The state agency for citizen services is refitting its public halls and will tender for a wheeled humanoid reception robot that greets visitors, takes questions on a touchscreen and leads people to the right desk.
The maker is a small robot builder that assembles by hand. We expect to call off 200 a year.

1. Price: at most 9,000 euro each. No single tool may cost more than 15,000 euro.
2. Size: 1.3 to 1.7 m tall, at most 700 mm wide with arms hanging, and at most 50 kg, so that two people can lift it.
3. Touchscreen: at least 12 inches, its middle 0.9 to 1.2 m above the floor. A 20 N press must not rock the robot.
4. Gestures: it turns its head and nods, waves and points, with up to 0.2 kg in each hand.
5. Rough handling: 100 N sideways on a hanging hand, or 100 N down on the crown, neither breaks it nor topples it.
6. Travel: 1 m/s in halls up to 30 m across, over 1:12 ramps and our 10 mm door sills.
7. Safety: it sees feet, bags, stair edges and 750 mm table tops in time. It stops from full speed within 0.4 m, also on a wet floor, when the stop button is pressed or power fails. The screen stays on after the button.
8. Fingers must not be trapped at neck or elbows.
9. Running time: 10 hours at a mean draw of 75 W.
10. Charging: our docks and chargers stay. They give 42 V, 3 A, for 37 V packs. The dock's pins meet the robot's back 90 mm (minus) and 106 mm (plus) above the floor, up to 25 mm off centre. The charger has a three-pin GX12 plug, third pin tied to minus. The robot must not drive off while plugged in.
11. Upkeep: wearing parts in standard sizes from more than one supplier. One technician with hand tools changes the battery in 30 minutes.

The designer's answer:

**What the hall does to it**

The sideways push on a hand sets most of the structure. A hanging palm is 704 mm above the floor, so 100 N gives 70 N m of tipping moment. It is also 433 mm below the shoulder and 96 mm ahead of it, which puts 44 N m of bending into that joint. I specify 40 kg. My running estimate is nearer 46 kg, so I size the running gear for 448 N.

**Drive wheels that stay on the floor**

Two 140 mm hub motors on a 460 mm track turn the robot on the spot, with four 50 mm castors round them. The simplest layout bolts the wheels to the plate. At the foot of a 1:12 ramp the front castors, 192 mm ahead of the axle, are 16 mm up, with the rear ones 238 mm behind. Rigid wheels would then hang 16 × 238/430 = 8.9 mm clear and lose all drive.

So each wheel sits in a milled 6061 carrier that slides on two hardened 12 mm posts in linear ball bushes. It drops 12 mm and rises 10 mm. Four springs of 47 N, plus the wheel units' own weight, put 248 N on the tyres and leave 200 N on the castors.

A 10 mm sill under a 25 mm castor radius needs 1.33 times the front castors' load of about 115 N, or 154 N. That is 5.4 N m per motor, between its 4 N m rating and 10 N m peak. Tyre grip is an estimated 171 N. The ramp needs only 37 N.

**Standing up to a sideways push**

With the castors swivelled inward, they alone hold 200 N × 0.105 m = 21 N m. A bent 10 mm S355 bar therefore ties the two carriers, so that the drive wheels act as outriggers. They add up to 248 N × 0.230 m = 57 N m. The total of 78 N m exceeds 70 by little, and leaning eats into it. At 40 kg it is only 72.

**A column instead of a bearing skin**

Covers that carried the load would have to be thick, and every repair would take the structure apart. A 60 × 60 × 2 steel tube carries the torso instead. The push gives 42 N m at its foot, or 5 MPa, so its size comes from the cables inside it. Rings and pads are laser-cut and welded to it. Below it are three posts, a 6 mm aluminium deck, four pillars and a 4 mm steel chassis plate. The folded 5052 chest frame holds the column from behind and a stay holds it from in front, so the torso cannot pitch on one thin web.

**Joints that spare their servos**

An arm held level needs about 2.8 N m: 1 kg at 0.2 m, plus 0.2 kg at 0.45 m. A stock bus servo is rated at just that, and bolted straight to the arm it would also take the 44 N m of bending. I put a 2:1 toothed belt between them, which allows a joint rating of 5 N m. The hollow 7075 shaft runs in two 6804 bearings 77.5 mm apart and sees about 63 MPa.

At 8 N m peak the belt pulls 8/0.0318 = 250 N. Each pinion therefore runs between two bearings in a milled cage, and the servo gives only torque. The head's pan uses the same belt, pulleys and cage, with a smaller servo.

The elbow needs about 1.1 N m, with a forearm of 0.5 kg, against 1.5 N m rated. Its hub turns in two acetal bushes. The tilt needs about 0.5 N m of its 2 N m, and 100 N on the crown, 10 mm ahead of the axis, adds 1 N m with the head level. Nodded fully down it adds about 6 N m, the servo's peak, and the stop screw then takes over.

The arms hang on 6 mm plates. The worst section is the upper plate's elbow eye, where 9.7 mm of width is left: if the hand's full 23.5 N m crosses it, 58 mm³ see about 400 MPa. That rules out 6061 and calls for 7075.

**Seeing ahead without a bumper**

A 40 m lidar looks out through a slot above the base, over 270 degrees. Two depth sensors look down through the same slot. They cover the lane from 590 to 1,060 mm ahead of the axle, the far end 870 mm before a castor. A third looks up at 36 degrees from 227 mm high, and sees a 750 mm table edge from 1,070 to 630 mm ahead. Reversing is limited to 0.15 m/s, watched by drop sensors and a sonar.

On a wet floor with friction of 0.3 the tyres hold 74 N, so 46 kg stops from 1 m/s in 0.31 m plus reaction. Without coil current a relay shorts the motors' phases, so the stop button and a power failure both brake the wheels.

**Covers under the tool limit**

At 200 a year, injection moulds for the 612 mm base, the skirt and the chest would break the tool limit. These covers are vacuum formed in ABS, trimmed and painted. Forming gives no bosses, so printed nylon lugs are bonded inside. The head, waist cover, neck collar and slot liner are small and need ribs, bosses or fine edges, so they are moulded. Arm shells, hands and hatch are printed in nylon powder. They come in 13 forms, each needed once per robot, so tools for all of them would not pay.

White rubber lips at the cuffs fold away from a finger and keep the hard shells 29 mm apart at full bend. Foam fills the gap between head and collar.

**Power and leads**

A 37 V, 24 Ah pack of 3 Ah cells holds 888 Wh. Cells of 2.6 Ah would give 770 Wh, or 10.3 hours when new, and 3% short of full would already be a miss. One converter feeds the computers and screen, and another the servos, so the stop button can cut motion alone. The charging plug's third pin holds the drive relays off. The trunk rises behind the lidar and up the column. Leads to arms and head run through the hollow shafts, whose 11.4 mm bores pass the 10 × 5 mm plugs.

**Building it and getting back in**

Assembly runs upward: wheels, battery and boards, deck, column, skirt, chest frame, arms, screen and shells, head. The base covers go on last. Six screws free both base halves. Four more release the battery strap. With the leads in front of it moved aside, the pack slides out over the wheel driver.

**Check against the brief**

1. Price: not costed. Formed covers, laser-cut plates, stock servos and shared belt parts serve it. The price and all moulds, against 15,000 euro each, must be quoted before release.
2. Size: met at 1,515 mm tall and 612 mm wide. Mass is specified at 40 kg and estimated near 46 kg; to be weighed.
3. Screen: met with 13.3 inches at 1,047 mm. The castors lift at about 200 × 0.192/1.047 = 37 N, or 26 N if the robot weighs only 40 kg.
4. Gestures: met by the torques above.
5. Knocks: the shafts hold on paper, at 63 of 500 MPa. The arm plates' 400 MPa leaves out 8.4 N m of twist, so point 3 must settle them. The chest frame's 3 mm sides are to be tested, and so is toppling, as the sideways margin is thin until point 1 widens it.
6. Travel: speed (136 of 820 rpm), ramp (1.3 of 4 N m) and lidar range (40 m) are met. The sill has 11% of grip in hand and is to be tested.
7. Safety: the screen supply is met. So is the sensors' reach on the move, at 1,060 - 306 = 754 mm against a 340 mm stop. At a start, a flat bag nearer than 590 mm can go unseen, so that part is missed. On level floor a controlled wet stop takes about 0.34 m, and the unpowered stop is to be tested. On a ramp the stop is missed: after the button or a power failure the robot creeps on.
8. Fingers: to be tested.
9. Running time: met with a new pack, at 888/75 = 11.8 hours when full. The charging diodes keep back about 0.07 V a cell, an estimated 7%, which leaves 11 hours. Wear may take another 9% before it misses. A larger pack or planned replacement must be agreed.
10. Charging: met by 90 mm wide contacts at 90 and 106 mm, and the GX12 interlock, taking about 8 hours from empty when switched off.
11. Upkeep: bearings, belts and castors are met. The servos' bolt patterns tie us to one make, and the elbow bushes are made to our own drawing, so those parts are missed. The pack and tyres still need a second supplier. Battery time is to be tested.

Two weak spots stay open. Hard braking, at up to 171/46 = 3.7 m/s², lifts the rear castors from 1.9 on; point 1 must rule out tipping. Unpowered arms sink.

Two more I don't accept. A shove of roughly 65 N on the screen can tip the robot over. It has no parking brake and creeps on a ramp, so it must be parked on level floor.

**What comes next**

The model below lacks these changes; all five points must be settled before its release.

1. Move the castors and drive wheels outward under a larger, heavier base, up to 700 mm wide. How far must be worked out for screen, hand, ramp, sill and both stops, controlled and unpowered, each on dry and wet floors, within 50 kg.
2. Order hub motors with spring-applied brakes of at least 2 N m each and a hand release for wheeling a dead robot, at extra cost and current. At 50 kg the ramp takes 41 × 0.070/2 = 1.4 N m; point 1 must allow for the brakes' width and for their grip in the unpowered stop.
3. Use catalogue bushes in the elbow, and work out the plate's eye again with the twist, thicker if need be.
4. Ask the buyer: will servos of one make do, with spares in stock? And may unpowered arms sink, or must they have brakes?
5. Add low sensors at the base's front edge for bags nearer than 590 mm, as the base itself blocks a steeper view from the slot.

design.py (build123d, millimetres) builds the pieces and their assembly, and ends with product, the parts list, where each made piece names the folder of its shop programs. Its other words: bodies: what moves as one, the first standing still; joins: how the copies of a body hold; joints: a tree, each at 0 in the pose drawn; stops: copies that meet at the end of a range; loops: pins that close a linkage; couples: gears, screws, belts and cables; rolls: how it runs on the floor; springs: their two ends; cables: drawn only; order: each copy with the way it comes from, and how far; show: about six seconds of the product at work; along: threaded on before the wire is fixed; bends: pressed aside as the other moves; yearly: how many are made in a year; spec: the ratings, loads, sizes and flows of such a product; drives: what moves each axis; tools: tool points with their payload. Part 1 of 5:

FILE: design.py
"""Wheeled humanoid reception robot: two hub wheels, head pan and tilt, two shoulders, two elbows."""

import functools
import math
from bisect import bisect
from itertools import accumulate

from build123d import *


# ---------------------------------------------------------------- the skin
SHELL_WALL = 3  # formed ABS covers, drawn from sheet of 4.75 or 5 mm
COVER_WALL = 2.5  # moulded and printed covers
DRAFT, DEEP_DRAFT = 0.7, 1  # the ears' seats, the waist's sides and the neck lean by these
ARM_WALL = 2
SEAM = 0.2  # each side of a parting
BOND = 0.15  # glue line

CLEARANCE = 15  # the base's edge above the floor
SLOT_Z0, SLOT_Z1 = 237, 281  # lidar slot
SKIRT_TOP = 768
BASE_LINE = [(306, CLEARANCE), (304.5, 45), (302, 78), (297, 106), (285, 135), (264, 163), (234, 181), (194, 195), (166, 210), (152, 225), (145, SLOT_Z0)]  # radius, height
BASE_EDGE_R = 6
BASE_SEAM = 0.5  # the base parts at its sides, so that battery and fuse can be changed
SLOT_LINE = [(145, SLOT_Z0), (140, 258), (137.5, SLOT_Z1)]
SKIRT_LINE = [(137.5, SLOT_Z1), (136.5, 345), (138.5, 400), (145, 456), (153.5, 512), (162, 565), (166, 615), (163, 660), (155, 690), (142, 718), (122, 744), (96, SKIRT_TOP)]

WAIST_HALF, WAIST_TOP, WAIST_CHIN, WAIST_FOOT = 97.5, 841, 743, 735
WAIST_FRONT, WAIST_BACK, WAIST_TUCK = -134, 100, 1.5

CHEST_FOOT, CHEST_CREASE, CHEST_BROW, CHEST_TOP = 790, 935, 1142, 1240
CHEST_OUTLINE = [(107, CHEST_FOOT, 4), (175, CHEST_CREASE, 3), (175, 1223, 3), (146, CHEST_TOP, 3), (0, CHEST_TOP, 0)]  # half width, height, and draft of the wall that follows
CHEST_FRONT, CHEST_BACK, CHEST_LEAN = -150, 101, 8
CHEST_BELLY = [(-88, CHEST_FOOT), (-97, 862)]
CHEST_YOKE_Y = -50  # where the brow's curve reaches the top
CHEST_SPINE = [(84, CHEST_FOOT), (CHEST_BACK, 890), (CHEST_BACK, 1200), (66, CHEST_TOP)]
CHEST_EDGE_R, CHEST_BLEND_R = 6, 45
SCREEN_W, SCREEN_H, SCREEN_Z = 306, 182, 1047
SCREEN_T, SCREEN_GAP = 26, 0.8

NECK_D = 100
HEAD_HALF, HEAD_R, HEAD_Z = 136, 127, 1388
HEAD_Y = -20
EAR_D, EAR_SEAT, EAR_TIP = 86, 128, 138.5
VISOR_BROW = [(0, 1341), (92, 1350)]  # half width, height
VISOR_CHIN = [(92, 1350), (94, 1326), (84, 1302), (50, 1282), (0, 1274)]
VISOR_T, VISOR_DROP, VISOR_LEDGE = 2, 42, 7  # its middle looks down by this angle

ARM_X, SHOULDER_Z = 230, 1137
STUB_D, STUB_X = 70, 177
ELBOW_DROP = 202
ELBOW_AHEAD, ELBOW_BENT = 12, 20
# Rows of a limb: distance along it, inner and outer side, back and front, fullness. Depths
CAP_ROWS = [(-58, -47, 34, -48, 48, 2.2), (15, -47, 36.5, -49, 49, 2.2), (42, -47, 36, -46, 46, 2.2), (60, -45, 35, -40, 40, 2.2), (72, -43, 34, -34, 34, 2.2)]
CAP_DOME = 58
UPPER_ROWS = [(72.4, -42.5, 33.5, -33.5, 33.5, 2.2), (86, -39, 32.5, -31, 31, 2.2), (100, -36, 31, -29, 29, 2.3), (132, -33, 31, -29, 28, 2.4), (165, -31, 31, -28, 27, 2.5), (185, -29, 31, -25, 31, 2.8), (204, -26, 31, -20, 35, 3), (235, -24, 30.5, -14, 35, 3)]
UPPER_TIP = 19
EYE_NOTCH = (5, 55)  # under the cuff, the spine's eye passes the upper arm's front wall: degrees below level at the elbow, and arc
UPPER_CREASES, CREASE = (99, 180), (1, 0.4)  # two lines round the upper arm: how far below the shoulder; width and depth
FORE_ROWS = [(-32, -24, 39, -38, 42, 2.5), (-8, -25, 40.5, -39, 43, 2.5), (15, -26, 43.5, -40, 44, 2.5), (36, -28, 45, -41, 44, 2.5), (58, -32, 46.5, -42, 44, 2.4), (100, -36, 48, -42, 42, 2.2), (153, -35, 46.5, -39, 39, 2.2), (190, -32, 43.5, -35, 35, 2.2), (215, -28, 39.5, -32, 32, 2.3), (244, -20, 32, -28, 28, 2.4)]
CUFF_EDGE = [(48, 10), (22, 2), (-34, -36)]  # across, height above the elbow
CUFF_NAPE = [(8, 14), (20, -14), (50, -34)]  # behind, height
CUFF_LIP, CUFF_LAP = 47, 8  # the cuff's front is soft rubber this far below the elbow, which keeps the hard shells 29 apart at full bend; its lap inside the shell
WRIST_X, WRIST_DROP = 6, 217
WRIST_TILT = 7
PALM_W, PALM_L, KNUCKLE = 44, 12, 30
FINGER_LINE = [(13.5, -6), (13.5, -42), (7, -76)]
THUMB_X, THUMB_LENGTH, THUMB_T = -15.5, 46, 13
FINGER_T = 16
FINGER_W, FINGER_PITCH, HAND_EDGE_R = 10, 11.5, 2.5
FINGER_SHORT = (4, 0, 4, 12)  # index to little finger
CHEEK_X = 27  # the cuff keeps its height outside this
VISOR_CORNER_R, VISOR_PLAY = 12, 0.6
VISOR_APEX = -60  # its edge runs toward a point this far below the head's middle
NECK_OPENING = [(109, 0), (105.5, 32)]  # the head's opening round the collar: diameters of its ends, and how far behind the middle they lie
HEAD_LIP = (1.1, 1.3, 2.3, 2.4)  # depths under the skin of rebate and tongue, and the tongue's height
NECK_GUARD, NECK_GUARD_TOP = (104, 10, 8), -77  # bore, lap on the head's wall, thickness; its rim's height in the head
EAR_NECK_D, EAR_LIP_D = 60, 66
HEAD_SCREWS = [(95, 74), (110, -56)]  # across and up from the head's middle
MIC_Z, MIC_Y, MIC_PITCH, MIC_SCREWS = 104, 14, 24, 46  # in the head
MIC_CAPSULE, MIC_DUCT = (6, 2.7), (3.4, 4)  # diameter and height; the bore over it, and how far behind the seam
MIC_DEPTH, MIC_BLOCK = 4.3, (9.4, 113)  # each capsule's face under the skin, so that all four ports ring alike, at 15 kHz; the duct's width and foot
HATCH_HALF, HATCH_TOP, HATCH_FACE, HATCH_ROOT, HATCH_MOUTH = 70, 148, 307, 264, 142
SPEAKER_Z, SPEAKER_FRAME, SPEAKER_PITCH, SPEAKER_POST = 945, 66, 53, 40
SPEAKER_CONE = 57
GRILLE_RINGS, GRILLE_D = ((0, 1), (8, 6), (16, 12), (24, 18)), 4  # radius and holes
VENT_Z, VENT_PITCH, VENT_COUNT, VENT_SIZE = 1040, 14, 5, (110, 6)
STOP_BUTTON_Z, STOP_BUTTON_HOLE = 1160, 22.3  # panel hole to IEC 60947-5-1

# ---------------------------------------------------------------- standard parts
CLEAR = {2.5: 2.9, 3: 3.4, 4: 4.5, 5: 5.5, 6: 6.6, 8: 9}  # ISO 273, medium
PITCH = {2.5: 0.45, 3: 0.5, 4: 0.7, 5: 0.8, 6: 1, 8: 1.25}
CAP_HEAD = {2.5: (4.5, 2), 3: (5.5, 2.5), 4: (7, 3), 5: (8.5, 4), 6: (10, 5), 8: (13, 6)}  # ISO 4762: head, key
BUTTON_HEAD = {2.5: (4.7, 1.3, 1.5), 3: (5.7, 1.65, 2), 4: (7.6, 2.2, 2.5), 5: (9.5, 2.75, 3), 6: (10.5, 3.3, 4)}  # ISO 7380: head, height, key
BUTTON_FLANGE = (9.4, 0.8)  # ISO 7380-2, M4
LOCK_NUT = (10, 5.2, 7)  # ISO 7040, M6: across flats, thread, height
CLINCH = {4: (5.4, 7.9, 2), 5: (6.4, 8.7, 2)}  # hole, body, height
INSERT = {3: 4, 4: 6}  # length; the hole is 1 over the thread
SHOULDER_BEARING, NECK_BEARING, PIVOT_BEARING = (20, 32, 7), (25, 37, 7), (8, 16, 5)  # 6804, 6805, F688
PIVOT_FLANGE, SEAT_NIP = (18, 1.1), 0.01  # the outer rings sit within K7
PIVOT_SEAT = PIVOT_BEARING[1] - SEAT_NIP
SEAT_PLAY = 0.02  # shafts slide into their bearings by hand
GROMMET_HOLE, GROMMET_WALL, GROMMET_LIP, GROMMET_BARB = 16, 1.25, 1.5, (0.4, 3)
KEY_W, KEY_DEPTH, KEY_L = 6, 3.5, 32  # DIN 6885 B: 22.5 over shaft and key, in a hub's keyway of 22.8
CIRCLIP_GROOVE, CIRCLIP_T = (19, 1.3), 1.2  # DIN 471, 20
EDGE, FINE_EDGE = 0.5, 0.3  # lead-in chamfers
SHEET_T, BEND_R = 3, 3  # folded pieces of chest and neck

# ---------------------------------------------------------------- chassis
CHASSIS_Z, CHASSIS_T, CHASSIS_R = 70, 4, 294
FLOOR = CHASSIS_Z + CHASSIS_T
TRACK, WHEEL_D, WHEEL_W = 460, 140, 44
AXLE_Z, AXLE_D, AXLE_FLAT, AXLE_END = WHEEL_D / 2, 15, 5.5, 160
WHEEL_WELL, CARRIER_WELL, WELL_R = (56, 152), (112, 54), 5
CARRIER_X, CARRIER_T, CARRIER_HALF, CARRIER_H, CARRIER_LUG = 183, 30, 65, 60, 25
DROOP, BUMP = 12, 10  # wheel travel down and up: the foot or crest of a 5 degree ramp takes 9, a 10 mm sill under two castors 5.6
CARRIER_Z = FLOOR + DROOP
CLAMP_SIZE, CLAMP_T, CLAMP_SCREWS, CLAMP_NIP = (25, 50), 20, 16, 0.2
GUIDE_Y, GUIDE_D, GUIDE_L, BUSH_D, BUSH_L = 50, 12, 107, 21, 57  # linear ball bush LM12LUU on an h6 shaft
BUSH_FLOOR, BUSH_END_PLAY = 1.2, 0.3  # each bush slides into an H7 seat, and is shut in between the seat's floor and the washer that its spring stands on
SPRING_WASHER, WASHER_RECESS_D = (24, 13, 2.5), 24.6  # ISO 7089, M12
BUSH_Z = CARRIER_Z + BUSH_FLOOR
WASHER_Z = BUSH_Z + BUSH_L + BUSH_END_PLAY
# Each spring gives 47 N, and 9 N at full droop. The tyres carry 248 N and grip with 171 N; a 10 mm sill takes 154 N under the front castors.
# The castors keep 200 N, and stay down to 1.9 m/s2 or a push of 39 to 48 N on the screen; beyond that the springs right the robot, up to 70 N m
SPRING_D, SPRING_WIRE, SPRING_COILS, SPRING_FREE = 18, 1.8, 8, 49
SPRING_Z = WASHER_Z + SPRING_WASHER[2]
SPRING_L = FLOOR + GUIDE_L - SPRING_Z
# An anti-roll bar ties the two carriers with 16 N for each mm between them, so that the drive wheels are outriggers: 70 N m sideways leans the robot by 0.8 degrees.
# The lifted wheel's springs and weight limit its load to 185 N, which is 230 MPa
ROLL_BAR_D, ROLL_BAR_Y, ROLL_BAR_ARM_X, ROLL_BAR_BEND = 10, 112, 137, 20
ROLL_BAR_Z = AXLE_Z - AXLE_FLAT - CLAMP_T / 2
ROLL_BAR_SLOT, ROLL_BAR_PLAY = (ROLL_BAR_D + 0.2, 3, 22), 0.5  # in each axle clamp: height, travel and depth; the slots' floors keep the bar endwise
ROLL_BAR_END = CARRIER_X - CLAMP_SIZE[0] / 2 + ROLL_BAR_SLOT[2] - ROLL_BAR_PLAY
BAR_BLOCK_X, BAR_BLOCK, BAR_BLOCK_SCREWS, BAR_BLOCK_PLAY = 108, (14, 36), 12, 0.3
BAR_BLOCK_H = CHASSIS_Z - ROLL_BAR_Z
BRIDGE_SIZE, BRIDGE_T = (24, 124), 4
BUFFER_D, BUFFER_L, BUFFER_STUD = 20, FLOOR + GUIDE_L - CARRIER_Z - CARRIER_H - BUMP, 6
CASTOR_AT, CASTOR_PITCH, CASTOR_PLATE = (128, 215), 48, 60  # as far out as they can swivel under the base
CASTOR_D, CASTOR_W, CASTOR_TRAIL, CASTOR_HUB, CASTOR_RACE, CASTOR_T = 50, 20, 23, 25, 40, 2
BATTERY = (150, 200, 70)
TRAY_T, TRAY_WALL, TRAY_PLAY, STRAP_W, STRAP_SCREWS, STRAP_FOOT = 1.5, 18, 1, 64, (90, 22), 99
PAD_T, PAD_FITTED = 4, 3
PILLAR_AT, PILLAR_D, DECK_Z, DECK_T, DECK_R = (95, 80), 20, 192, 6, 150
DECK_TOP = DECK_Z + DECK_T
POSTS, RING_Z = [(0, -45), (72, 65), (-72, 65)], 283
COLUMN_Y, TRUNK_D = 15, 46
COVER_LUGS, COVER_LUG, COVER_LUG_PLAY = 8, (6, 12, 4, 16), 0.5  # count; angle, reach over the plate, lower jaw, height
BASE_NOTCH, SEAM_TAB, HATCH_EAR = (86, 79), (32, 80, 162), (94, 78, 104)  # half widths, then depth or heights
SEAM_SCREWS, EAR_SCREWS = [(4, 6), (4, 11)], [(74, 6)]  # degrees behind the seam, and 24ths of the way up the base
HATCH_SCREWS = (50, 281)
CONTACT_SIZE, CONTACT_T, CONTACT_Z, CONTACT_SCREWS = (90, 12), 2, (90, 106), 36
PANEL_HOLES = {"switch": (-49, 126, 20), "beacon": (-25, 121, 12.2), "reset": (-9, 134, 12.2), "sonar": (7, 121, 12.2), "socket": (23, 134, 12.2), "release": (47, 126, 16.2)}  # across, height, diameter
RELEASE_SWITCH, RELEASE_BUSH = (28, 28, 48), (16, 9)  # its case behind the panel; the thread through it
ROCKER, PUSH_BUTTON, CHARGE_SOCKET = (23, 2, 14), (14, 1.5, 18), (15, 2, 9.5, 6.5)  # rim, its height, and lengths
# Units on the chassis plate: place, size, screws from the middle
DRIVER_AT, DRIVER, DRIVER_SCREWS = (0, -178), (130, 97, 31), [(72, 36), (-72, 36), (-72, -36), (72, -36)]
CONVERTER_AT, CONVERTER, CONVERTER_SCREWS = (160, -116), (66, 70, 32), [(40, 0), (-40, 0)]
TERMINAL_AT, TERMINAL, TERMINAL_SCREWS = (-168, 118), (72, 28, 20), [(43, 0), (-43, 0)]
FUSE_AT, FUSE, FUSE_SCREWS, FUSE_WAYS = (-62, 124), (44, 34, 24), [(29, 0), (-29, 0)], {"charge": -11, "main": 0, "logic": 11}
ISOLATOR_AT, RELAY_AT, RELAY, RELAY_SCREWS = (62, 124), (168, 112), (44, 32, 40), [(29, 0), (-29, 0)]
RESISTOR_AT, RESISTOR, RESISTOR_SCREWS = (230, 94), (28, 16, 15), [(20, 0), (-20, 0)]
BRAKE_AT, BRAKE, BRAKE_SCREWS = (0, -256), (70, 32, 30), [(42, 0), (-42, 0)]
UNIT_FOOT_T = 3
# Forward, two depth sensors look down through the lidar's slot. Their fans overlap, and cover the whole lane from 590 to 1,060 ahead of the axle:
# feet and bags, and any edge or hole 870 before a castor reaches it. A stop from 1 m/s takes 220, or 340 on a wet floor (friction 0.3)
DEPTH_SENSOR, DEPTH_EYE, DEPTH_SCREWS = (20, 11, 20), 6, [(-14, -2), (-14, 10)]  # its size, the lens over its foot, and its threads from the lens
DEPTH_FIELD, SIGHT_PLAY = (60, 16), 2  # degrees across and upright; a window's margin round the fan
FLOOR_LENS, FLOOR_HEADING, FLOOR_DIP = (41, -66, 292), 22, 24  # outward from straight ahead, and below level
# A third looks up through the base's top and the slot, and sees a table's edge, 750 high, from 1,070 to 630 ahead
OVERHANG_LENS, OVERHANG_RISE = (-52, -86, 227), 36
SENSOR_BRACKET, SENSOR_BRACKET_SCREWS = (24, 23, 28), [(-19, -16), (-5, -16)]  # length behind the lens, edge of its foot, height
# Backward it only creeps, at 0.15 m/s, and stops in 12; four drop sensors under the rear rim lead every wheel by that or more.
# Two under the front rim are a second line, and guard the first 400 after a start or a turn, which is crept too
DROP_R, REAR_DROPS, FRONT_DROPS = 273, (-63, -13, 13, 63), (195, 165)
DROP_ANGLES = REAR_DROPS + FRONT_DROPS
DROP_CABLE_R, DROP_CABLE_ANGLES = 250, (-55, *REAR_DROPS[1:3], 55, *FRONT_DROPS)  # the outer two pass behind the terminal block and the resistor
DROP_SENSOR, DROP_SCREWS = (28, 14, 13), [(19, 0), (-19, 0)]
IMU_AT, IMU, IMU_SCREWS = (70, -20), (30, 36, 14), [(20, 0), (-20, 0)]
BOARD_T, BOARD_POST, BOARD_INSET, BOARD_SPAN = 1.6, 8, 5, 120  # a longer board has posts at its middle too
CHASSIS_BOARD_AT, CHASSIS_BOARD = (0, 185), (200, 76)
CHASSIS_SOCKETS = {
    **{name: (x, -29) for name, x in {"supply": -80, "floor 2": -58, "floor 1": -42, "wheels": -25, "computer": -11, "inertial": 12, "stop": 25, "release": 34.3, "isolator": 46, "relay": 62, "brake": 78}.items()},
    **{name: (x, 29) for name, x in {"drop 4": -82, "drop 3": -69, "battery": -54, "beacon": -38, "dock": -16, "reset": 9, "sonar": 22, "charger": 42, "drop 2": 66, "drop 1": 80}.items()},
    **{name: (x, -1) for name, x in {"drop 6": -60, "overhang": -44, "drop 5": 74}.items()},
}
LIDAR_Y, LIDAR_D, LIDAR_H, LIDAR_SCREW_R, LIDAR_FAN = -105, 56, 51, 20, 270
LIDAR_POSTS, LIDAR_POST_L, LIDAR_PLATE_T = [(38, -118), (-38, -118), (0, -68)], 20, 3
LEVELLING_PAD, LEVELLING_FITTED = (7, 3.2, 6), 5  # the two front screws level the scan by a degree each way
LIDAR_Z = DECK_TOP + LIDAR_POST_L + LEVELLING_FITTED + LIDAR_PLATE_T
LINER_SCREWS, LINER_PAD = [(85, 15), (-85, 15), (0, 108)], (0, 66)

# ---------------------------------------------------------------- column and chest frame
RING_T, RING_R, RING_WINDOWS, RING_WINDOW_D = 4, 130, [(95, -25), (-95, -25), (0, -96), (0, 76)], 40
COLUMN_W, COLUMN_WALL, COLUMN_TOP, COLUMN_PLAY = 60, 2, 1010, 0.2
COLUMN_PORT_Z, COLUMN_PORT_D = 400, 25
PLUG_T, PLUG_NIP, PLUG_LANES = 10, 0.5, {"network": ((-4, 12), 5), "logic": ((-16, 30), 5), "servos": ((12, 0), 6), "stop": ((8, 31), 3.5)}  # place and cable
LUG_ANGLES, PEG_R, PEG_D, PEG_L = (30, 150, 210, 330), 120, 8, 6
SEAM_RAIL, SEAM_LOCKS = (22, 396, 644), [(127, 410), (142, 520), (153, 630)]  # inside each edge of the skirt: width and ends; radius and height of its tongues
SEAM_BLOCK, SEAM_TONGUE, TONGUE_PLAY = (6, 14, 20), (4, 9), 0.2  # inward from the tongue's middle, depth, height; thickness and reach
HIP_RING_Z, HIP_RING_T, HIP_RING_R, HIP_SCREW_R, HIP_LUG_T = 734, 4, 96, 83, 4
WAIST_PLATE, WAIST_SCREWS, DRIVER_WAY_D = [(152, 38), (120, 84)], (66, 12), 13
PC_Z, PC, PC_PLATE, PC_PLATE_T, VESA = 520, (128, 128, 46), (122, 122), 3, 100  # VESA MIS-D 100, M4
PAD_Z, MOUNT_PAD, MOUNT_PAD_T, FRAME_SCREWS = 945, (108, 112), 5, (44, 45)
WEB_Y = COLUMN_Y + COLUMN_W / 2 + MOUNT_PAD_T
FRAME_X, FRAME_TOP, FRAME_FOOT, FRAME_SIDE_Z, FRAME_SIDE_Y, FRAME_TOP_SIZE = 118, 1202, (62, 885), (945, 1190), -47, (104, -60)
FRAME_EAR, CORNER_SCREWS, FOLD_PLAY = (38, 1175), [(-36, 1182), (27, 1182)], 0.2  # the shelf's ears tie the sides
STAY_Y, STAY_TOP, STAY_SCREWS = COLUMN_Y - COLUMN_W / 2 - MOUNT_PAD_T, 996, [(-36, 955), (-36, 984)]
FRAME_WINDOW, SIDE_PORT, CRADLE_PORT = (100, 56), (0, 1000), 30  # for cables
BRACKET_SCREWS, BRACKET_PLATE, BRACKET_LEG, BRACKET_WINDOW = [(-36, 1002), (-36, 1062)], (331, 152), (84, 80), (64, 56)
CHEST_LUG_AT, CHEST_LUG = (159.5, 62), (154, 24, 18)  # its inner side, height and depth
BACK_POSTS, BACK_POST_L = [(92, 1000), (92, 1176)], 45
ARM_BOARD_Z, ARM_BOARD, ARM_BOARD_SCREWS = 1068, (146, 102), (67, 45)
SERVO_BOARD_Z, SERVO_BOARD = 1075, (110, 64)
SERVO_SOCKETS = {**{name: (15 * (k - 2.5), 24) for k, name in enumerate(("right shoulder", "right elbow", "head tilt", "head pan", "left elbow", "left shoulder"))}, "supply": (-36, -22), "computer": (36, -24)}
SHOULDER_HOLE_D = 44

# ---------------------------------------------------------------- belt drives of shoulders and neck
# A drive's frame lies on its axis at the chest frame's outer face: z points out, x to the servo
BELT_PITCH, BELT_W, BELT_TEETH, BELT_BACK, BELT_LAND = 5, 15, 60, 1.17, 0.57  # HTD 5M
BELT_TOOTH = [(0.58, 1.94), (1.07, 1.6), (1.43, 0.97), (1.8, 0)]
BIG_TEETH, SMALL_TEETH, BELT_SPAN = 40, 20, 73.3
BIG_PULLEY_W, SMALL_PULLEY_W, PULLEY_FLANGE_T, PULLEY_HUB, SMALL_PULLEY_HUB = 20, 20, 1.5, (40, 8), (25, 8)
GROOVE = (3.25, 3.05, 2.16, 1.48)  # mouth, bottom, depth, corner
PILOT_L, HOUSING_FLANGE, HOUSING_SCREW_R = 2.5, (64, 6), 27
SHOULDER_HOUSING, NECK_HOUSING = (36, 40, 82), (42, 45, 36)  # pilot, tube, length
SPACER_L, STOP_T, STOP_FINGER, STOP_RING_D, STOP_PLAY, OVERRUN = 3, 8, (34, 10, 21), 66, 0.5, 5
PULLEY_Z = -PILOT_L - SPACER_L - STOP_T
BELT_Z = PULLEY_Z - BIG_PULLEY_W / 2
CLIP_Z = PULLEY_Z - BIG_PULLEY_W - PULLEY_HUB[1] - 0.8  # the pulley's set screw takes up the end play; the clip only keeps it on
SHAFT_END, SHAFT_D, SHAFT_BORE = -47, 20, 11.4  # the bore passes a servo's plug, 10 x 5, and leaves 0.8 under the keyway
SHAFT_RELIEF = (19.6, 8, 72)  # between the shoulder's bearings: diameter, from, to
SHAFT_FLANGE, SHAFT_SCREW_R, SHAFT_SPIGOT = (42, 5), 16, 18
KEY_Z, CABLE_SLOT = -22.8, (8, 22, 107)  # width, length, place
PAN_BELT_ANGLE = -30
BIG_SERVO, SMALL_SERVO = (62, 34, 43), (45, 25, 29)  # the output lies half a width from one end
BIG_SERVO_THREADS, SMALL_SERVO_THREADS = ([(x, s * y) for x in rows for s in (1, -1)] for rows, y in (((13, 26, 39), 12), ((15, 21, 28), 8.5)))
BIG_SERVO_SCREWS, SMALL_SERVO_SCREWS = (holes[:2] + holes[4:] for holes in (BIG_SERVO_THREADS, SMALL_SERVO_THREADS))  # tilt and elbows
BIG_CAGE_SCREWS, SMALL_CAGE_SCREWS = BIG_SERVO_THREADS[2:], SMALL_SERVO_THREADS[2:]  # belt drives: a driver passes the pinion's flange
HORN_D, HORN_H, HORN_SCREW_R, HORN_PILOT, BELT_TAKE_UP = 20, 4, 7, (6, 2), 2.5
# Each pinion runs between two bearings in a cage, which takes the belt's pull (250 N at peak); the servo gives only torque.
# These sizes run from the servo's output: z inward, x away from the big pulley
PINION_Z, PINION_FLANGE_T, PINION_COLLAR, PINION_FLAT, PINION_END = -BELT_Z - SMALL_PULLEY_W / 2, 2, (9, 7.5), (3, 7), 48
PINION_FLOAT = 0.5  # from the collar to the first bearing: sheet, horn, cage and shaft stray by 0.3 together, and the horn alone places the shaft
CAGE_HALF, CAGE_WEB, CAGE_TOE, CAGE_NOSE, CAGE_EAR, CAGE_R = 16, (-35, -23), 44, 12, (8, 26, 26), 5.2
CAGE_FOOT, CAGE_CHEEK, CAGE_RECESS = PINION_Z - 0.5, (42.5, 46.5), HORN_D + 1
SHOULDER_RANGE, ELBOW_RANGE, PAN_RANGE, TILT_RANGE = (-20, 90), (0, 90), 45, 15

# ---------------------------------------------------------------- neck and arms
# Links and stops bear 100 N on a palm or the crown and 50 N across the head. Within their range the servos give way at their peak torque
YOKE_Z, YOKE_HALF, YOKE_W, YOKE_TIP, TILT_Z, COLLAR_TOP, COLLAR_SCREW_R = 1244, 25.5, 42, 16, 1310, 1312, 43
COLLAR_NOTCH = (28, 1285)  # width and floor: a key reaches the tilt axis and its stop through it
CRADLE_HALF, IDLER_GAP = YOKE_HALF + HORN_H, 1  # the idler's leg stands further out by the gap
CRADLE_RISE, CRADLE_EYE_R, CRADLE_FRONT, CRADLE_BACK, CRADLE_POSTS = 35, 21, -88, 66, [(15, 54), (15, 80)]
CAMERA, CAMERA_RISE, CAMERA_PITCH, CAMERA_LENS = (32, 6), 16, 24, (14, 18)
IDLER_L = 7
PIN_D, PIN_L, PIN_R, PIN_NIP, PIN_LAG, PIN_RIM = 6, 14, 19, 0.03, 45, 3.5  # stops of tilt and elbows; the elbow's pin lags its forearm
SPINE_X, SPINE_T, SPINE_HEAD_R, SPINE_HALF, SPINE_EYE_R, SPINE_FILLET, SPINE_SCREWS = 17, 6, 23, 14, 15.5, 3, (96, 138)
CAP_SCREWS = (7.5, 28)
ELBOW_SPACER_L, ELBOW_SEAT, ELBOW_JOURNAL, ELBOW_PILOT, THRUST_D, THRUST_T, ELBOW_PLAY = 8, 22, 20, 6, 27, 1, 0.1
ELBOW_SHIM = (28, 20, 0.3)  # DIN 988, one at each thrust face; 0.1 to 0.5 is chosen to suit the plate and leave the end play
ELBOW_SERVO_X, FORE_SPINE_X = SPINE_X - ELBOW_SPACER_L, SPINE_X + SPINE_T + THRUST_T + ELBOW_PLAY + ELBOW_SHIM[2]
FORE_SPINE_HALF, FORE_SPINE_TIP, FORE_SCREWS = 11, (2, 209, 9), (75, 176)  # the tip: behind, down, radius
UPPER_SEAT, FORE_SEAT, PAD_Y = 15.5, 10.5, 5  # where the halves' bosses meet, and the screws that hold the front halves to the spines
HAND_SCREWS, HAND_TANG = (194, 210), (12, 16)
BOSS_D = 10


# ================================================================ forms of the skin
BOTTOM = (Align.CENTER, Align.CENTER, Align.MIN)
TOP = (Align.CENTER, Align.CENTER, Align.MAX)
DOWN_THE_ARM = Plane((0, 0, 0), x_dir=(0, 0, -1), z_dir=(0, -1, 0))
FAR = 700


def sin(a):
    return math.sin(math.radians(a))


def cos(a):
    return math.cos(math.radians(a))


def tan(a):
    return math.tan(math.radians(a))


def polar(r, a, centre=(0, 0)):
    return centre[0] + r * cos(a), centre[1] + r * sin(a)


def both_sides(points):
    return [(s * x, y) for x, y in points for s in (1, -1)]


def corners(x, y, centre=(0, 0)):
    return [(centre[0] + i * x, centre[1] + j * y) for i, j in ((1, 1), (-1, 1), (-1, -1), (1, -1))]


def section(x, y0, y1, z0, z1, n, mid):
    """A rounded outline across X, widest at mid. n: 2 is an ellipse, 3 is fuller."""
    y, half, edges = (y0 + y1) / 2, (y1 - y0) / 2, []
    for high in (z1 - mid, z0 - mid):
        turns = [k * math.pi / 400 for k in range(401)]
        rise = [abs(math.sin(t)) ** (2 / n) if 0 < k < 400 else 0 for k, t in enumerate(turns)]
        fine = [Vector(x, y + half * math.copysign(abs(math.cos(t)) ** (2 / n), math.cos(t)), mid + high * r) for t, r in zip(turns, rise)]
        run = [0, *accumulate((b - a).length for a, b in zip(fine, fine[1:]))]
        spots = [(bisect(run, s := run[-1] * k / 12) - 1, s) for k in range(1, 12)]
        points = [fine[0], *(fine[i] + (fine[i + 1] - fine[i]) * ((s - run[i]) / (run[i + 1] - run[i])) for i, s in spots), fine[-1]]
        ways = [Vector(0, 0, way * high).normalized() * (run[-1] / 12) for way in (1, -1)]
        edges.append(Edge.make_spline(points, ways, parameters=list(range(13)), scale=False))
    return Wire(edges)


def domed(row, depth):
    """Rows that close an end over depth."""
    x, y0, y1, z0, z1, n, mid = row
    y = (y0 + y1) / 2
    return [(x + depth * (1 - math.sqrt(1 - f * f)), y + (y0 - y) * f, y + (y1 - y) * f, mid + (z0 - mid) * f, mid + (z1 - mid) * f, n, mid) for f in (0.12, 0.2, 0.3, 0.4, 0.5, 0.6, 0.7, 0.8, 0.87, 0.93, 0.97, 0.99, 1)]


def even(rows, count=22):
    """Rows at even steps, on curves that pass through the given ones and never overshoot them."""
    steps = [math.hypot(b[0] - a[0], max(abs(v - u) for u, v in zip(a[1:5], b[1:5]))) for a, b in zip(rows, rows[1:])]
    rates = [[(v - u) / h for u, v in zip(a, b)] for a, b, h in zip(rows, rows[1:], steps)]
    slopes = [rates[0], *([2 * p * q / (p + q) if p * q > 0 else 0 for p, q in zip(a, b)] for a, b in zip(rates, rates[1:])), rates[-1]]
    out = []
    for i in range(count):
        s, k = i * sum(steps) / (count - 1), 0
        while k < len(steps) - 1 and s > steps[k]:
            s, k = s - steps[k], k + 1
        t, h = s / steps[k], steps[k]
        out.append([(1 + 2 * t) * (1 - t) ** 2 * a + t * (1 - t) ** 2 * h * p + t * t * (3 - 2 * t) * b + t * t * (t - 1) * h * q for a, b, p, q in zip(rows[k], rows[k + 1], slopes[k], slopes[k + 1])])
    return out


def limb(rows, wall=0.0, start=0, end=0):
    """A smooth solid that hangs along -z through rows; start and end are the depths of domes. With wall: the room inside."""
    rows = [(*r, (r[3] + r[4]) / 2) for r in rows]
    if wall:
        near = [(rows[max(k - 1, 0)], rows[min(k + 1, len(rows) - 1)]) for k in range(len(rows))]
        rows = [(r[0], *(r[i] + wall * math.hypot(1, (b[i] - a[i]) / (b[0] - a[0])) * (1 if i % 2 else -1) for i in range(1, 5)), *r[5:]) for r, (a, b) in zip(rows, near)]
    for way, dome in ((1, start), (-1, end)):
        first, rest = (rows[0], rows[1:]) if way > 0 else (rows[-1], rows[-2::-1])
        first = (first[0] + way * (wall if dome else -bool(wall)), *first[1:])
        rows = ((domed(first, way * (dome - wall)) if dome else [first]) + rest)[::way]
    return Solid.make_loft([DOWN_THE_ARM * section(*r) for r in even(rows)])


def inset_line(points, wall, past=0):
    """Points of a rising outline (radius, height), moved in by wall and run on past both ends."""
    curve = Edge.make_spline([Vector(*p) for p in points])
    spots = [(curve @ (k / 24), curve % (k / 24)) for k in range(25)]
    out = [p + Vector(-t.Y, t.X) * wall for p, t in spots]
    if past:
        out = [out[0] - spots[0][1] * past, *out, out[-1] + spots[-1][1] * past]
    return [(p.X, p.Y) for p in out]


def turned_form(points, wall=0.0, low=None, high=None, edge=0.0):
    """The round body inside an outline, between two heights; edge rounds its upper rim."""
    line = inset_line(points, wall, past=12)
    low, high = points[0][1] if low is None else low, points[-1][1] if high is None else high
    with BuildPart() as form:
        with BuildSketch(Plane.YZ) as half:
            with BuildLine():
                Spline(*line)
                Polyline(line[-1], (0, line[-1][1]), (0, line[0][1]), line[0])
            make_face()
            with Locations((0, (low + high) / 2)):
                Rectangle(2 * FAR, high - low, mode=Mode.INTERSECT)
            if edge:
                fillet(half.vertices().group_by(Axis.Y)[-1].sort_by(Axis.X)[-1], edge)
        revolve(axis=Axis.Z)
    return form.part.rotate(Axis.Z, 90).solid()


@functools.cache
def base_form(wall=0.0, low=CLEARANCE):
    return turned_form(BASE_LINE, wall, low, SLOT_Z0 - wall, BASE_EDGE_R - min(wall, SHELL_WALL))


@functools.cache
def skirt_form(wall=0.0, past=0):
    return turned_form(SKIRT_LINE, wall, SLOT_Z1 + SEAM - past, SKIRT_TOP + past)


def front_y(z):
    """The leaning face of the chest at a height."""
    return CHEST_FRONT + (z - CHEST_CREASE) * tan(CHEST_LEAN)


@functools.cache
def chest_form(side, wall=0.0, past=0):
    """The front (-1) or back (1) of the chest as a solid, run on past its parting and its foot."""
    with BuildPart() as form:
        with BuildSketch(Plane.YZ) as profile:
            with BuildLine():
                line = [*CHEST_BELLY, (CHEST_FRONT, CHEST_CREASE), (front_y(CHEST_BROW), CHEST_BROW)] if side < 0 else CHEST_SPINE
                foot = (line[0][0], CHEST_FOOT - 60)
                rise = Polyline(foot, *line)
                end = line[-1]
                if side < 0:
                    end = (CHEST_YOKE_Y, CHEST_TOP)
                    TangentArc(line[-1], end, tangent=rise % 1)
                over = (end[0] - side * 40, end[1] + 24)
                Polyline(end, over, (-side * 60, over[1]), (-side * 60, foot[1]), foot)
            make_face()
            blends = CHEST_BELLY[1:] if side < 0 else CHEST_SPINE[1:3]
            fillet([v for v in profile.vertices() if any(math.dist((v.X, v.Y), p) < 0.01 for p in blends)], CHEST_BLEND_R)
            if wall:
                offset(amount=-wall, kind=Kind.INTERSECTION)
        extrude(amount=FAR / 2, both=True)
        for (x0, z0, draft), (x1, z1, _) in zip(CHEST_OUTLINE, CHEST_OUTLINE[1:]):  # drafted walls
            for hand in (1, -1) if x1 else (1,):
                out = Vector(hand * (z1 - z0), 0, x0 - x1).normalized() * cos(draft) + Vector(0, side * sin(draft), 0)
                split(bisect_by=Plane(Vector(hand * x0, 0, z0) - out * wall, z_dir=out), keep=Keep.BOTTOM)
        split(bisect_by=Plane((0, side * (SEAM - past), 0), z_dir=(0, side, 0)), keep=Keep.TOP)
        split(bisect_by=Plane.XY.offset(CHEST_FOOT - past), keep=Keep.TOP)
        cut = [form.faces().sort_by(Axis.Z)[0], form.faces().sort_by(Axis.Y)[-1 if side < 0 else 0]]
        sharp = [e for e in form.edges() if not any(e in f.edges() for f in cut)]
        sharp = [e for e in sharp if (n := [f.normal_at(e @ 0.5) for f in form.faces() if e in f.edges()])[0].get_angle(n[1]) > 15]
        fillet(sharp, CHEST_EDGE_R - min(wall, SHELL_WALL))
    return form.part.solid()


@functools.cache
def head_form(wall=0.0, ears=True):
    """The head about its middle: an ellipsoid about the line through the ears, with a flat at each."""
    with BuildPart() as form:
        with BuildSketch(Plane.XZ):
            Ellipse(HEAD_HALF - wall, HEAD_R - wall)
            Rectangle(FAR, HEAD_R + 10, align=(Align.CENTER, Align.MAX), mode=Mode.INTERSECT)
        revolve(axis=Axis.X)
        for i, j in corners(1, 1) if ears else ():
            split(bisect_by=Plane((i * (EAR_SEAT - wall), 0, 0), z_dir=(i, j * tan(DRAFT), 0)), keep=Keep.BOTTOM)
    return form.part.solid()


@functools.cache
def cap_form(wall=0.0):
    return limb(CAP_ROWS, wall, start=CAP_DOME)


@functools.cache
def upper_form(wall=0.0):
    return limb(UPPER_ROWS, wall, end=UPPER_TIP)


@functools.cache
def fore_form(wall=0.0):
    return limb(FORE_ROWS, wall)


# The forearm's own frame lies on the elbow axis and leans forward with it
UPRIGHT = Rot(ELBOW_BENT, 0, 0)
WRIST = Pos(WRIST_X, 0, -WRIST_DROP / cos(ELBOW_BENT)) * Rot(ELBOW_BENT - WRIST_TILT, 0, 0)


@functools.cache
def forearm_trim():
    """What is cut from the forearm's loft: above the cuff's edge, at its nape, and beyond the wrist."""
    with BuildPart() as trim:
        with BuildSketch(Plane(UPRIGHT * Plane.XZ.location)):
            with BuildLine():
                ThreePointArc(*CUFF_EDGE)
                Polyline(CUFF_EDGE[-1], (CUFF_EDGE[-1][0], 80), (CUFF_EDGE[0][0], 80), CUFF_EDGE[0])
            make_face()
        extrude(amount=80, both=True)
        with BuildSketch(Plane.YZ.offset(CHEEK_X)):
            with BuildLine():
                ThreePointArc(*CUFF_NAPE)
                Polyline(CUFF_NAPE[-1], (CUFF_NAPE[-1][0], 60), (CUFF_NAPE[0][0], 60), CUFF_NAPE[0])
            make_face()
        extrude(amount=80, dir=(-1, 0, 0))
        with Locations(WRIST):
            Box(100, 100, 40, align=TOP)
    return trim.part


# ================================================================ features
X, Y, Z = Vector(1, 0, 0), Vector(0, 1, 0), Vector(0, 0, 1)


def facing(at, way, toward=None):
    """A place at a point, with its z along way and its x along toward."""
    return Plane(at, x_dir=toward, z_dir=way).location


def around(r, count=4, start=45, centre=(0, 0)):
    return [polar(r, start + k * 360 / count, centre) for k in range(count)]


def shifted(points, by):
    return [(x + by[0], y + by[1]) for x, y in points]


def on(points, z):
    return [(x, y, z) for x, y in points]


def across(points, y):
    return [(x, y, z) for x, z in points]


def beside(points, x):
    return [(x, y, z) for y, z in points]


def rods(d, starts, way, length, mode=Mode.ADD):
    add([Solid.make_cylinder(d / 2, length, Plane(p, z_dir=way)) for p in starts], mode=mode)


def bores(d, starts, way, depth):
    rods(d, starts, way, depth, Mode.SUBTRACT)


def tapped_holes(d, starts, way, depth):
    """Blind threads, drilled three pitches deeper."""
    bores(d, starts, way, depth)
    bores(round(d - PITCH[d], 1), starts, way, depth + 3 * PITCH[d])


def insert_holes(d, starts, way):
    bores(d + 1, starts, way, INSERT[d] + 3)


def circles(d, points, mode=Mode.SUBTRACT):
    with Locations(*points):
        Circle(d / 2, mode=mode)


def slots(d, points, travel, angle=0):
    with Locations(*points):
        SlotCenterToCenter(travel, d, rotation=angle, mode=Mode.SUBTRACT)


def span(x0, x1, y0, y1, r=0, mode=Mode.ADD):
    """A rectangle between two pairs of edges."""
    with Locations(((x0 + x1) / 2, (y0 + y1) / 2)):
        RectangleRounded(abs(x1 - x0), abs(y1 - y0), r, mode=mode) if r else Rectangle(abs(x1 - x0), abs(y1 - y0), mode=mode)


def near(sketch, points):
    return [v for v in sketch.vertices() if any(math.dist((v.X, v.Y), p) < 0.01 for p in points)]


def fold(a, b, out, up, t=SHEET_T, r=BEND_R):
    """A right-angle bend along the edge a-b of a sheet's inner face: it leaves along out and turns to up."""
    a, b = Vector(a), Vector(b)
    edge = Face(Wire.make_polygon([a, b, b - up * t, a - up * t]))
    add(Solid.revolve(edge, 90, Axis(a + up * r, out.cross(up))))


def stepped(steps, inside=False, edge=EDGE):
    """The outline (radius, z) of diameters that follow each other, given as (d, from, to), with its outer corners broken."""
    way, points = 1 if inside else -1, []
    for k, (d, z0, z1) in enumerate(steps):
        r, ends = d / 2, []
        for z, other, inward in ((z0, steps[k - 1] if k else None, 1), (z1, steps[k + 1] if k + 1 < len(steps) else None, -1)):
            proud = other is None or way * (other[0] - d) > 3 * edge
            ends.append([(r + way * edge, z), (r, z + inward * edge)][::inward] if proud else [(r, z)])
        points += ends[0] + ends[1]
    return points


def turned(outside, inside=None, edge=EDGE):
    back = stepped(inside, True, edge)[::-1] if inside else [(0, outside[-1][2]), (0, outside[0][1])]
    with BuildSketch(Plane.XZ) as half:
        Polygon(*stepped(outside, edge=edge), *back, align=None)
    revolve(half.sketch, Axis.Z)


def other_hand(part):
    with BuildPart() as twin:
        add(part.mirror(Plane.YZ))
    return twin.part


def cone(d, start, way, length, draft=DRAFT):
    """It widens along its way; with a negative draft it narrows."""
    return Solid.make_cone(d / 2, d / 2 + length * tan(draft), length, Plane(start, z_dir=way))


def drafted(x0, x1, y0, y1, z0, z1, draft=DRAFT):
    """A block with these edges at z0, whose sides lean in toward z1."""
    lean = abs(z1 - z0) * tan(draft)
    return Solid.make_loft([Wire.make_polygon([(x0 + k, y0 + k, z), (x1 - k, y0 + k, z), (x1 - k, y1 - k, z), (x0 + k, y1 - k, z)]) for k, z in ((0, z0), (lean, z1))], True)


def posts_inside(form, d, starts, way, length=150):
    """Bosses that run from their faces into the wall of a shell."""
    for p in starts:
        add(Solid.make_cylinder(d / 2, length, Plane(p, z_dir=way)) & form)


# ================================================================ chassis
GUIDES = corners(CARRIER_X, GUIDE_Y)
CASTORS = corners(*CASTOR_AT)
CASTOR_HOLES = [p for c in CASTORS for p in corners(CASTOR_PITCH / 2, CASTOR_PITCH / 2, c)]
CONVERTERS = both_sides([CONVERTER_AT])
BAR_BLOCK_HOLES = corners(BAR_BLOCK_X, BAR_BLOCK_SCREWS, (0, ROLL_BAR_Y))
UNIT_HOLES = [p for at, screws in ((DRIVER_AT, DRIVER_SCREWS), *((c, CONVERTER_SCREWS) for c in CONVERTERS), (TERMINAL_AT, TERMINAL_SCREWS), (FUSE_AT, FUSE_SCREWS), (ISOLATOR_AT, RELAY_SCREWS), (RELAY_AT, RELAY_SCREWS), (RESISTOR_AT, RESISTOR_SCREWS), (BRAKE_AT, BRAKE_SCREWS)) for p in shifted(screws, at)]
DROP_HOLES = [polar(along, a, polar(DROP_R, 90 + a)) for a in DROP_ANGLES for along, _ in DROP_SCREWS]
DROP_PORTS = [polar(DROP_CABLE_R, 90 + a) for a in DROP_CABLE_ANGLES]
LIDAR_HOLES = around(LIDAR_SCREW_R, 3, -90, (0, LIDAR_Y))
COLUMN_FOOT = RING_Z + RING_T
# A depth sensor's bracket stands under its lens, with x the way that it looks; a seat is the sensor's place on its bracket
FLOOR_BRACKETS = [Pos(s * FLOOR_LENS[0], FLOOR_LENS[1], COLUMN_FOOT) * Rot(0, 0, s * FLOOR_HEADING - 90) for s in (1, -1)]
FLOOR_SEAT = Pos(0, 0, FLOOR_LENS[2] - COLUMN_FOOT) * Rot(0, FLOOR_DIP, 0)
OVERHANG_BRACKET = Pos(*OVERHANG_LENS[:2], DECK_TOP) * Rot(0, 0, -90)
OVERHANG_SEAT = Pos(0, 0, OVERHANG_LENS[2] - DECK_TOP) * Rot(0, -OVERHANG_RISE, 0) * Rot(180, 0, 0)
FLOOR_BRACKET_HOLES, OVERHANG_BRACKET_HOLES = ([tuple((b * Pos(*p)).position)[:2] for b in brackets for p in SENSOR_BRACKET_SCREWS] for brackets in (FLOOR_BRACKETS, [OVERHANG_BRACKET]))


def board_holes(size, centre=(0, 0)):
    x, y = size[0] / 2 - BOARD_INSET, size[1] / 2 - BOARD_INSET
    return corners(x, y, centre) + shifted([(0, y), (0, -y)] if 2 * x > BOARD_SPAN else [], centre)


def chassis_outline():
    with BuildSketch() as outline:
        Circle(CHASSIS_R)
        for s in (1, -1):  # wells for wheel, carrier and motor cable
            span(s * (TRACK - WHEEL_WELL[0]) / 2, s * (TRACK + WHEEL_WELL[0]) / 2, -WHEEL_WELL[1] / 2, WHEEL_WELL[1] / 2, mode=Mode.SUBTRACT)
            span(s * CARRIER_WELL[0], s * TRACK / 2, -CARRIER_WELL[1] / 2, CARRIER_WELL[1] / 2, mode=Mode.SUBTRACT)
        fillet([v for well in outline.face().inner_wires() for v in well.vertices()], WELL_R)
    return outline.sketch


def make_chassis_plate():
    """Rim and wells, which hands and the motors' cables meet, are chamfered on both faces."""
    with BuildPart() as plate:
        extrude(chassis_outline(), amount=CHASSIS_T)
        chamfer(plate.edges().filter_by(Plane.XY), EDGE)
        for d, holes in (
            (4, UNIT_HOLES + BAR_BLOCK_HOLES + corners(*STRAP_SCREWS)), (3, DROP_HOLES + board_holes(CHASSIS_BOARD, CHASSIS_BOARD_AT)),
            (CLEAR[8], corners(*PILLAR_AT)), (CLEAR[6], GUIDES + CASTOR_HOLES), (CLEAR[5], both_sides([HATCH_SCREWS])), (GROMMET_HOLE, DROP_PORTS),
        ):
            bores(d, on(holes, 0), Z, CHASSIS_T)
    return plate.part


def carrier_outline():
    """Seen along the axle, which is the origin. The slot is a little shallower than the axle's flat, so that the clamp nips it."""
    low, foot = CARRIER_Z - AXLE_Z, CLAMP_NIP - AXLE_FLAT
    with BuildSketch() as outline:
        span(-CARRIER_HALF, CARRIER_HALF, low, low + CARRIER_H)
        span(-CARRIER_LUG, CARRIER_LUG, foot, low)
        with Locations((0, -AXLE_D / 2)):
            SlotCenterToCenter(AXLE_D, AXLE_D + 0.05, rotation=90, mode=Mode.SUBTRACT)
        with Locations(*both_sides([(CARRIER_LUG + 5.5, low - 0.5)])):  # reliefs at the lug's roots
            Circle(5.5, mode=Mode.SUBTRACT)
        fillet(near(outline, both_sides([(CARRIER_HALF, low), (CARRIER_HALF, low + CARRIER_H)])), 2)
    return outline.sketch

def make_wheel_carrier():
    with BuildPart() as carrier:
        extrude(Plane.YZ * carrier_outline(), amount=CARRIER_T / 2, both=True)
        seats = [(0, GUIDE_Y), (0, -GUIDE_Y)]
        for d, z in ((GUIDE_D + 1, CARRIER_Z), (BUSH_D, BUSH_Z), (WASHER_RECESS_D, WASHER_Z)):  # post, bush and spring washer
            bores(d, on(seats, z - AXLE_Z), Z, CARRIER_H)
        tapped_holes(6, on([(0, CLAMP_SCREWS), (0, -CLAMP_SCREWS)], CLAMP_NIP - AXLE_FLAT), Z, 14)
    return carrier.part


def roll_bar_slot():
    with BuildSketch(Plane.YZ.offset(-CLAMP_SIZE[0] / 2)) as slot:
        with Locations((0, CLAMP_T / 2)):
            SlotCenterToCenter(ROLL_BAR_SLOT[1], ROLL_BAR_SLOT[0])
    return slot.sketch


def make_axle_clamp():
    """It presses on the axle's flat; an end of the anti-roll bar rides in its slot."""
    with BuildPart() as clamp:
        Box(*CLAMP_SIZE, CLAMP_T, align=BOTTOM)
        extrude(roll_bar_slot(), amount=ROLL_BAR_SLOT[2], mode=Mode.SUBTRACT)
        bores(CLEAR[6], on([(0, CLAMP_SCREWS), (0, -CLAMP_SCREWS)], 0), Z, CLAMP_T)
    return clamp.part


def make_anti_roll_bar():
    """Its back lies on the x axis and twists; the arms reach forward to the axles."""
    left = [(ROLL_BAR_END, -ROLL_BAR_Y), (ROLL_BAR_ARM_X, -ROLL_BAR_Y), (ROLL_BAR_ARM_X, 0)]
    with BuildPart() as bar:
        with BuildLine() as centre:
            FilletPolyline(*left, *[(-x, y) for x, y in left[::-1]], radius=ROLL_BAR_BEND)
        with BuildSketch(Plane((*left[0], 0), z_dir=X)):
            Circle(ROLL_BAR_D / 2)
        sweep(path=centre.line)
    return bar.part


def make_bar_block():
    """Half a plain bearing of the anti-roll bar; its parting lies on z = 0."""
    with BuildPart() as block:
        with BuildSketch():
            RectangleRounded(*BAR_BLOCK, 3)
            circles(CLEAR[4], [(0, BAR_BLOCK_SCREWS), (0, -BAR_BLOCK_SCREWS)])
        extrude(amount=BAR_BLOCK_H)
        bores(ROLL_BAR_D + BAR_BLOCK_PLAY, [(-BAR_BLOCK[0] / 2, 0, 0)], X, BAR_BLOCK[0])
    return block.part


def make_spring_bridge():
    """A rubber buffer under its middle ends the wheel's upward travel."""
    with BuildPart() as bridge:
        with BuildSketch():
            RectangleRounded(*BRIDGE_SIZE, 4)
            circles(CLEAR[6], [(0, GUIDE_Y), (0, -GUIDE_Y)])
            circles(6, [(0, 0)])
        extrude(amount=BRIDGE_T)
    return bridge.part


GUIDE_STEPS = [(GUIDE_D, 0, GUIDE_L)]
PILLAR_STEPS = [(PILLAR_D, 0, DECK_Z - FLOOR)]
POST_STEPS = [(PILLAR_D, 0, RING_Z - DECK_TOP)]
END_THREAD = {6: 12, 8: 16}


def post(steps, thread):
    with BuildPart() as part:
        turned(steps)
        tapped_holes(thread, [(0, 0, 0)], Z, END_THREAD[thread])
        tapped_holes(thread, [(0, 0, steps[-1][2])], -Z, END_THREAD[thread])
    return part.part


def make_guide_post():
    return post(GUIDE_STEPS, 6)


def make_deck_pillar():
    return post(PILLAR_STEPS, 8)


def make_slot_post():
    return post(POST_STEPS, 8)


def make_wheel_spring():
    with BuildPart() as spring:
        Cylinder(SPRING_D / 2, SPRING_L, align=BOTTOM)
        Cylinder(SPRING_D / 2 - SPRING_WIRE, SPRING_L, align=BOTTOM, mode=Mode.SUBTRACT)
    return spring.part


def make_battery_tray():
    half, end, r = BATTERY[0] / 2, BATTERY[1] / 2 + TRAY_PLAY + TRAY_T, TRAY_T
    with BuildPart() as tray:
        with BuildSketch():
            span(-half, half, r - end, end - r)
            span(-STRAP_FOOT, STRAP_FOOT, -STRAP_W / 2, STRAP_W / 2, 4)
            circles(CLEAR[4], corners(*STRAP_SCREWS))
        extrude(amount=TRAY_T)
        for s in (1, -1):  # end walls
            fold((-half, s * (end - r), TRAY_T), (half, s * (end - r), TRAY_T), Y * s, Z, TRAY_T, r)
            with Locations((0, s * (end + TRAY_T / 2), TRAY_T + r)):
                Box(2 * half, TRAY_T, TRAY_WALL - TRAY_T - r, align=BOTTOM)
    return tray.part


def make_battery_strap():
    side, high, r = BATTERY[0] / 2 + TRAY_PLAY, BATTERY[2] + PAD_FITTED, TRAY_T
    with BuildPart() as strap:
        with BuildSketch(Plane.XZ) as hat:
            span(-side - TRAY_T, side + TRAY_T, 0, high + TRAY_T)
            span(-STRAP_FOOT, STRAP_FOOT, 0, TRAY_T)
            span(-side, side, 0, high, mode=Mode.SUBTRACT)
            fillet(near(hat, both_sides([(side, high), (side + TRAY_T, TRAY_T)])), r)
            fillet(near(hat, both_sides([(side + TRAY_T, high + TRAY_T), (side, 0)])), r + TRAY_T)
        extrude(amount=STRAP_W / 2, both=True)
        bores(CLEAR[4], on(corners(*STRAP_SCREWS), 0), Z, TRAY_T)
    return strap.part


def make_battery_pad():
    with BuildPart() as pad:
        with BuildSketch():
            RectangleRounded(BATTERY[0] - 10, STRAP_W, 4)
        extrude(amount=PAD_T)
    return pad.part


def make_deck():
    with BuildPart() as deck:
        with BuildSketch():
            Circle(DECK_R)
            circles(CLEAR[8], corners(*PILLAR_AT) + POSTS)
            circles(3, LIDAR_POSTS + OVERHANG_BRACKET_HOLES + shifted(IMU_SCREWS, IMU_AT))
            circles(TRUNK_D, [(0, COLUMN_Y)])
        extrude(amount=DECK_T)
    return deck.part


def make_lidar_bracket():
    with BuildPart() as bracket:
        with BuildSketch():
            circles(14, LIDAR_POSTS + LIDAR_HOLES, Mode.ADD)
            make_hull()
            circles(CLEAR[3], LIDAR_POSTS + LIDAR_HOLES)
        extrude(amount=LIDAR_PLATE_T)
    return bracket.part


def sensor_holes(seat):
    """A depth sensor's threads, as (x, z) of its bracket."""
    return [tuple((seat * Pos(x, 0, z)).position)[::2] for x, z in DEPTH_SCREWS]


def sensor_bracket(seat):
    (length, edge, high), wall = SENSOR_BRACKET, -DEPTH_SENSOR[1] / 2 - TRAY_T
    with BuildPart() as bracket:
        with BuildSketch() as foot:
            span(-length, 0, -edge, wall - TRAY_T)
            fillet(foot.vertices().group_by(Axis.Y)[0], 3)
            circles(CLEAR[3], SENSOR_BRACKET_SCREWS)
        extrude(amount=TRAY_T)
        fold((-length, wall - TRAY_T, TRAY_T), (0, wall - TRAY_T, TRAY_T), Y, Z, TRAY_T, TRAY_T)
        with BuildSketch(Plane.XZ.offset(-wall)) as leg:
            span(-length, 0, 2 * TRAY_T, high)
            fillet(leg.vertices().group_by(Axis.Y)[-1], 3)
            circles(CLEAR[3], sensor_holes(seat))
        extrude(amount=-TRAY_T)
    return bracket.part


def make_floor_sensor_bracket():
    return sensor_bracket(FLOOR_SEAT)


def make_overhang_sensor_bracket():
    return sensor_bracket(OVERHANG_SEAT)


def sight_window(bracket, seat, heights, start=None, r=SIGHT_PLAY):
    """What a depth sensor's fan needs of a level wall between two heights. With start, the window runs back under the sensor's nose."""
    wide, high = (tan(a / 2) for a in DEPTH_FIELD)
    lens, ends = (bracket * seat).position.Z, []
    for ray in (Plane(seat).x_dir + Plane(seat).z_dir * s * high for s in (1, -1)):
        ends += [(ray.X * t, wide * t) for t in ((z - lens) / ray.Z for z in heights)]
    (x0, y0), (x1, y1) = min(ends) if start is None else (start, DEPTH_SENSOR[1] / 2 - SIGHT_PLAY / 2), max(ends)
    with BuildSketch() as window:
        Polygon((x0, -y0), (x1, -y1), (x1, y1), (x0, y0), align=None)
        offset(amount=r)
    return Pos(0, 0, -bracket.position.Z) * bracket * window.sketch


def make_dock_contact():
    with BuildPart() as contact:
        with BuildSketch():
            SlotOverall(*CONTACT_SIZE)
            circles(CLEAR[3], both_sides([(CONTACT_SCREWS, 0)]))
        extrude(amount=CONTACT_T)
    return contact.part


def bare_board(size):
    with BuildPart() as board:
        with BuildSketch():
            RectangleRounded(*size, 3)
            circles(3.2, board_holes(size))
        extrude(amount=BOARD_T)
    return board.part


def make_chassis_board():
    return bare_board(CHASSIS_BOARD)


def make_servo_board():
    return bare_board(SERVO_BOARD)


# ================================================================ column: a welded tube with its rings and plates
HIP_HOLES = [polar(HIP_SCREW_R, a) for a in LUG_ANGLES]
WAIST_HOLES = corners(*WAIST_SCREWS, (0, COLUMN_Y))
WAIST_PLATE_Z = WAIST_TOP - COVER_WALL - HIP_RING_T
COLUMN_CORNER_R = 2 * COLUMN_WALL


def column_hole():
    with Locations((0, COLUMN_Y)):
        RectangleRounded(COLUMN_W + 2 * COLUMN_PLAY, COLUMN_W + 2 * COLUMN_PLAY, COLUMN_CORNER_R, mode=Mode.SUBTRACT)


def make_column_tube():
    with BuildPart() as tube:
        with BuildSketch():  # EN 10219 hollow section
            RectangleRounded(COLUMN_W, COLUMN_W, COLUMN_CORNER_R)
            RectangleRounded(COLUMN_W - 2 * COLUMN_WALL, COLUMN_W - 2 * COLUMN_WALL, COLUMN_CORNER_R - COLUMN_WALL, mode=Mode.SUBTRACT)
        extrude(amount=COLUMN_TOP - COLUMN_FOOT)
        bores(COLUMN_PORT_D, [(0, 0, COLUMN_PORT_Z - COLUMN_FOOT)], -Y, COLUMN_W)
    return tube.part


def make_column_plug():
    """Pressed into the column's mouth: it bears the weight of the trunk's cables and keeps them off the edge."""
    side = COLUMN_W - 2 * COLUMN_WALL + 2 * PLUG_NIP
    with BuildPart() as plug:
        with BuildSketch():
            with Locations((0, COLUMN_Y)):
                RectangleRounded(side, side, COLUMN_CORNER_R)
            for (x, y), d in PLUG_LANES.values():  # each cable is pushed in through a slit
                circles(d, [(x, y)])
                span(x, math.copysign(side, x), y - 0.6, y + 0.6, mode=Mode.SUBTRACT)
        extrude(amount=PLUG_T)
    return plug.part
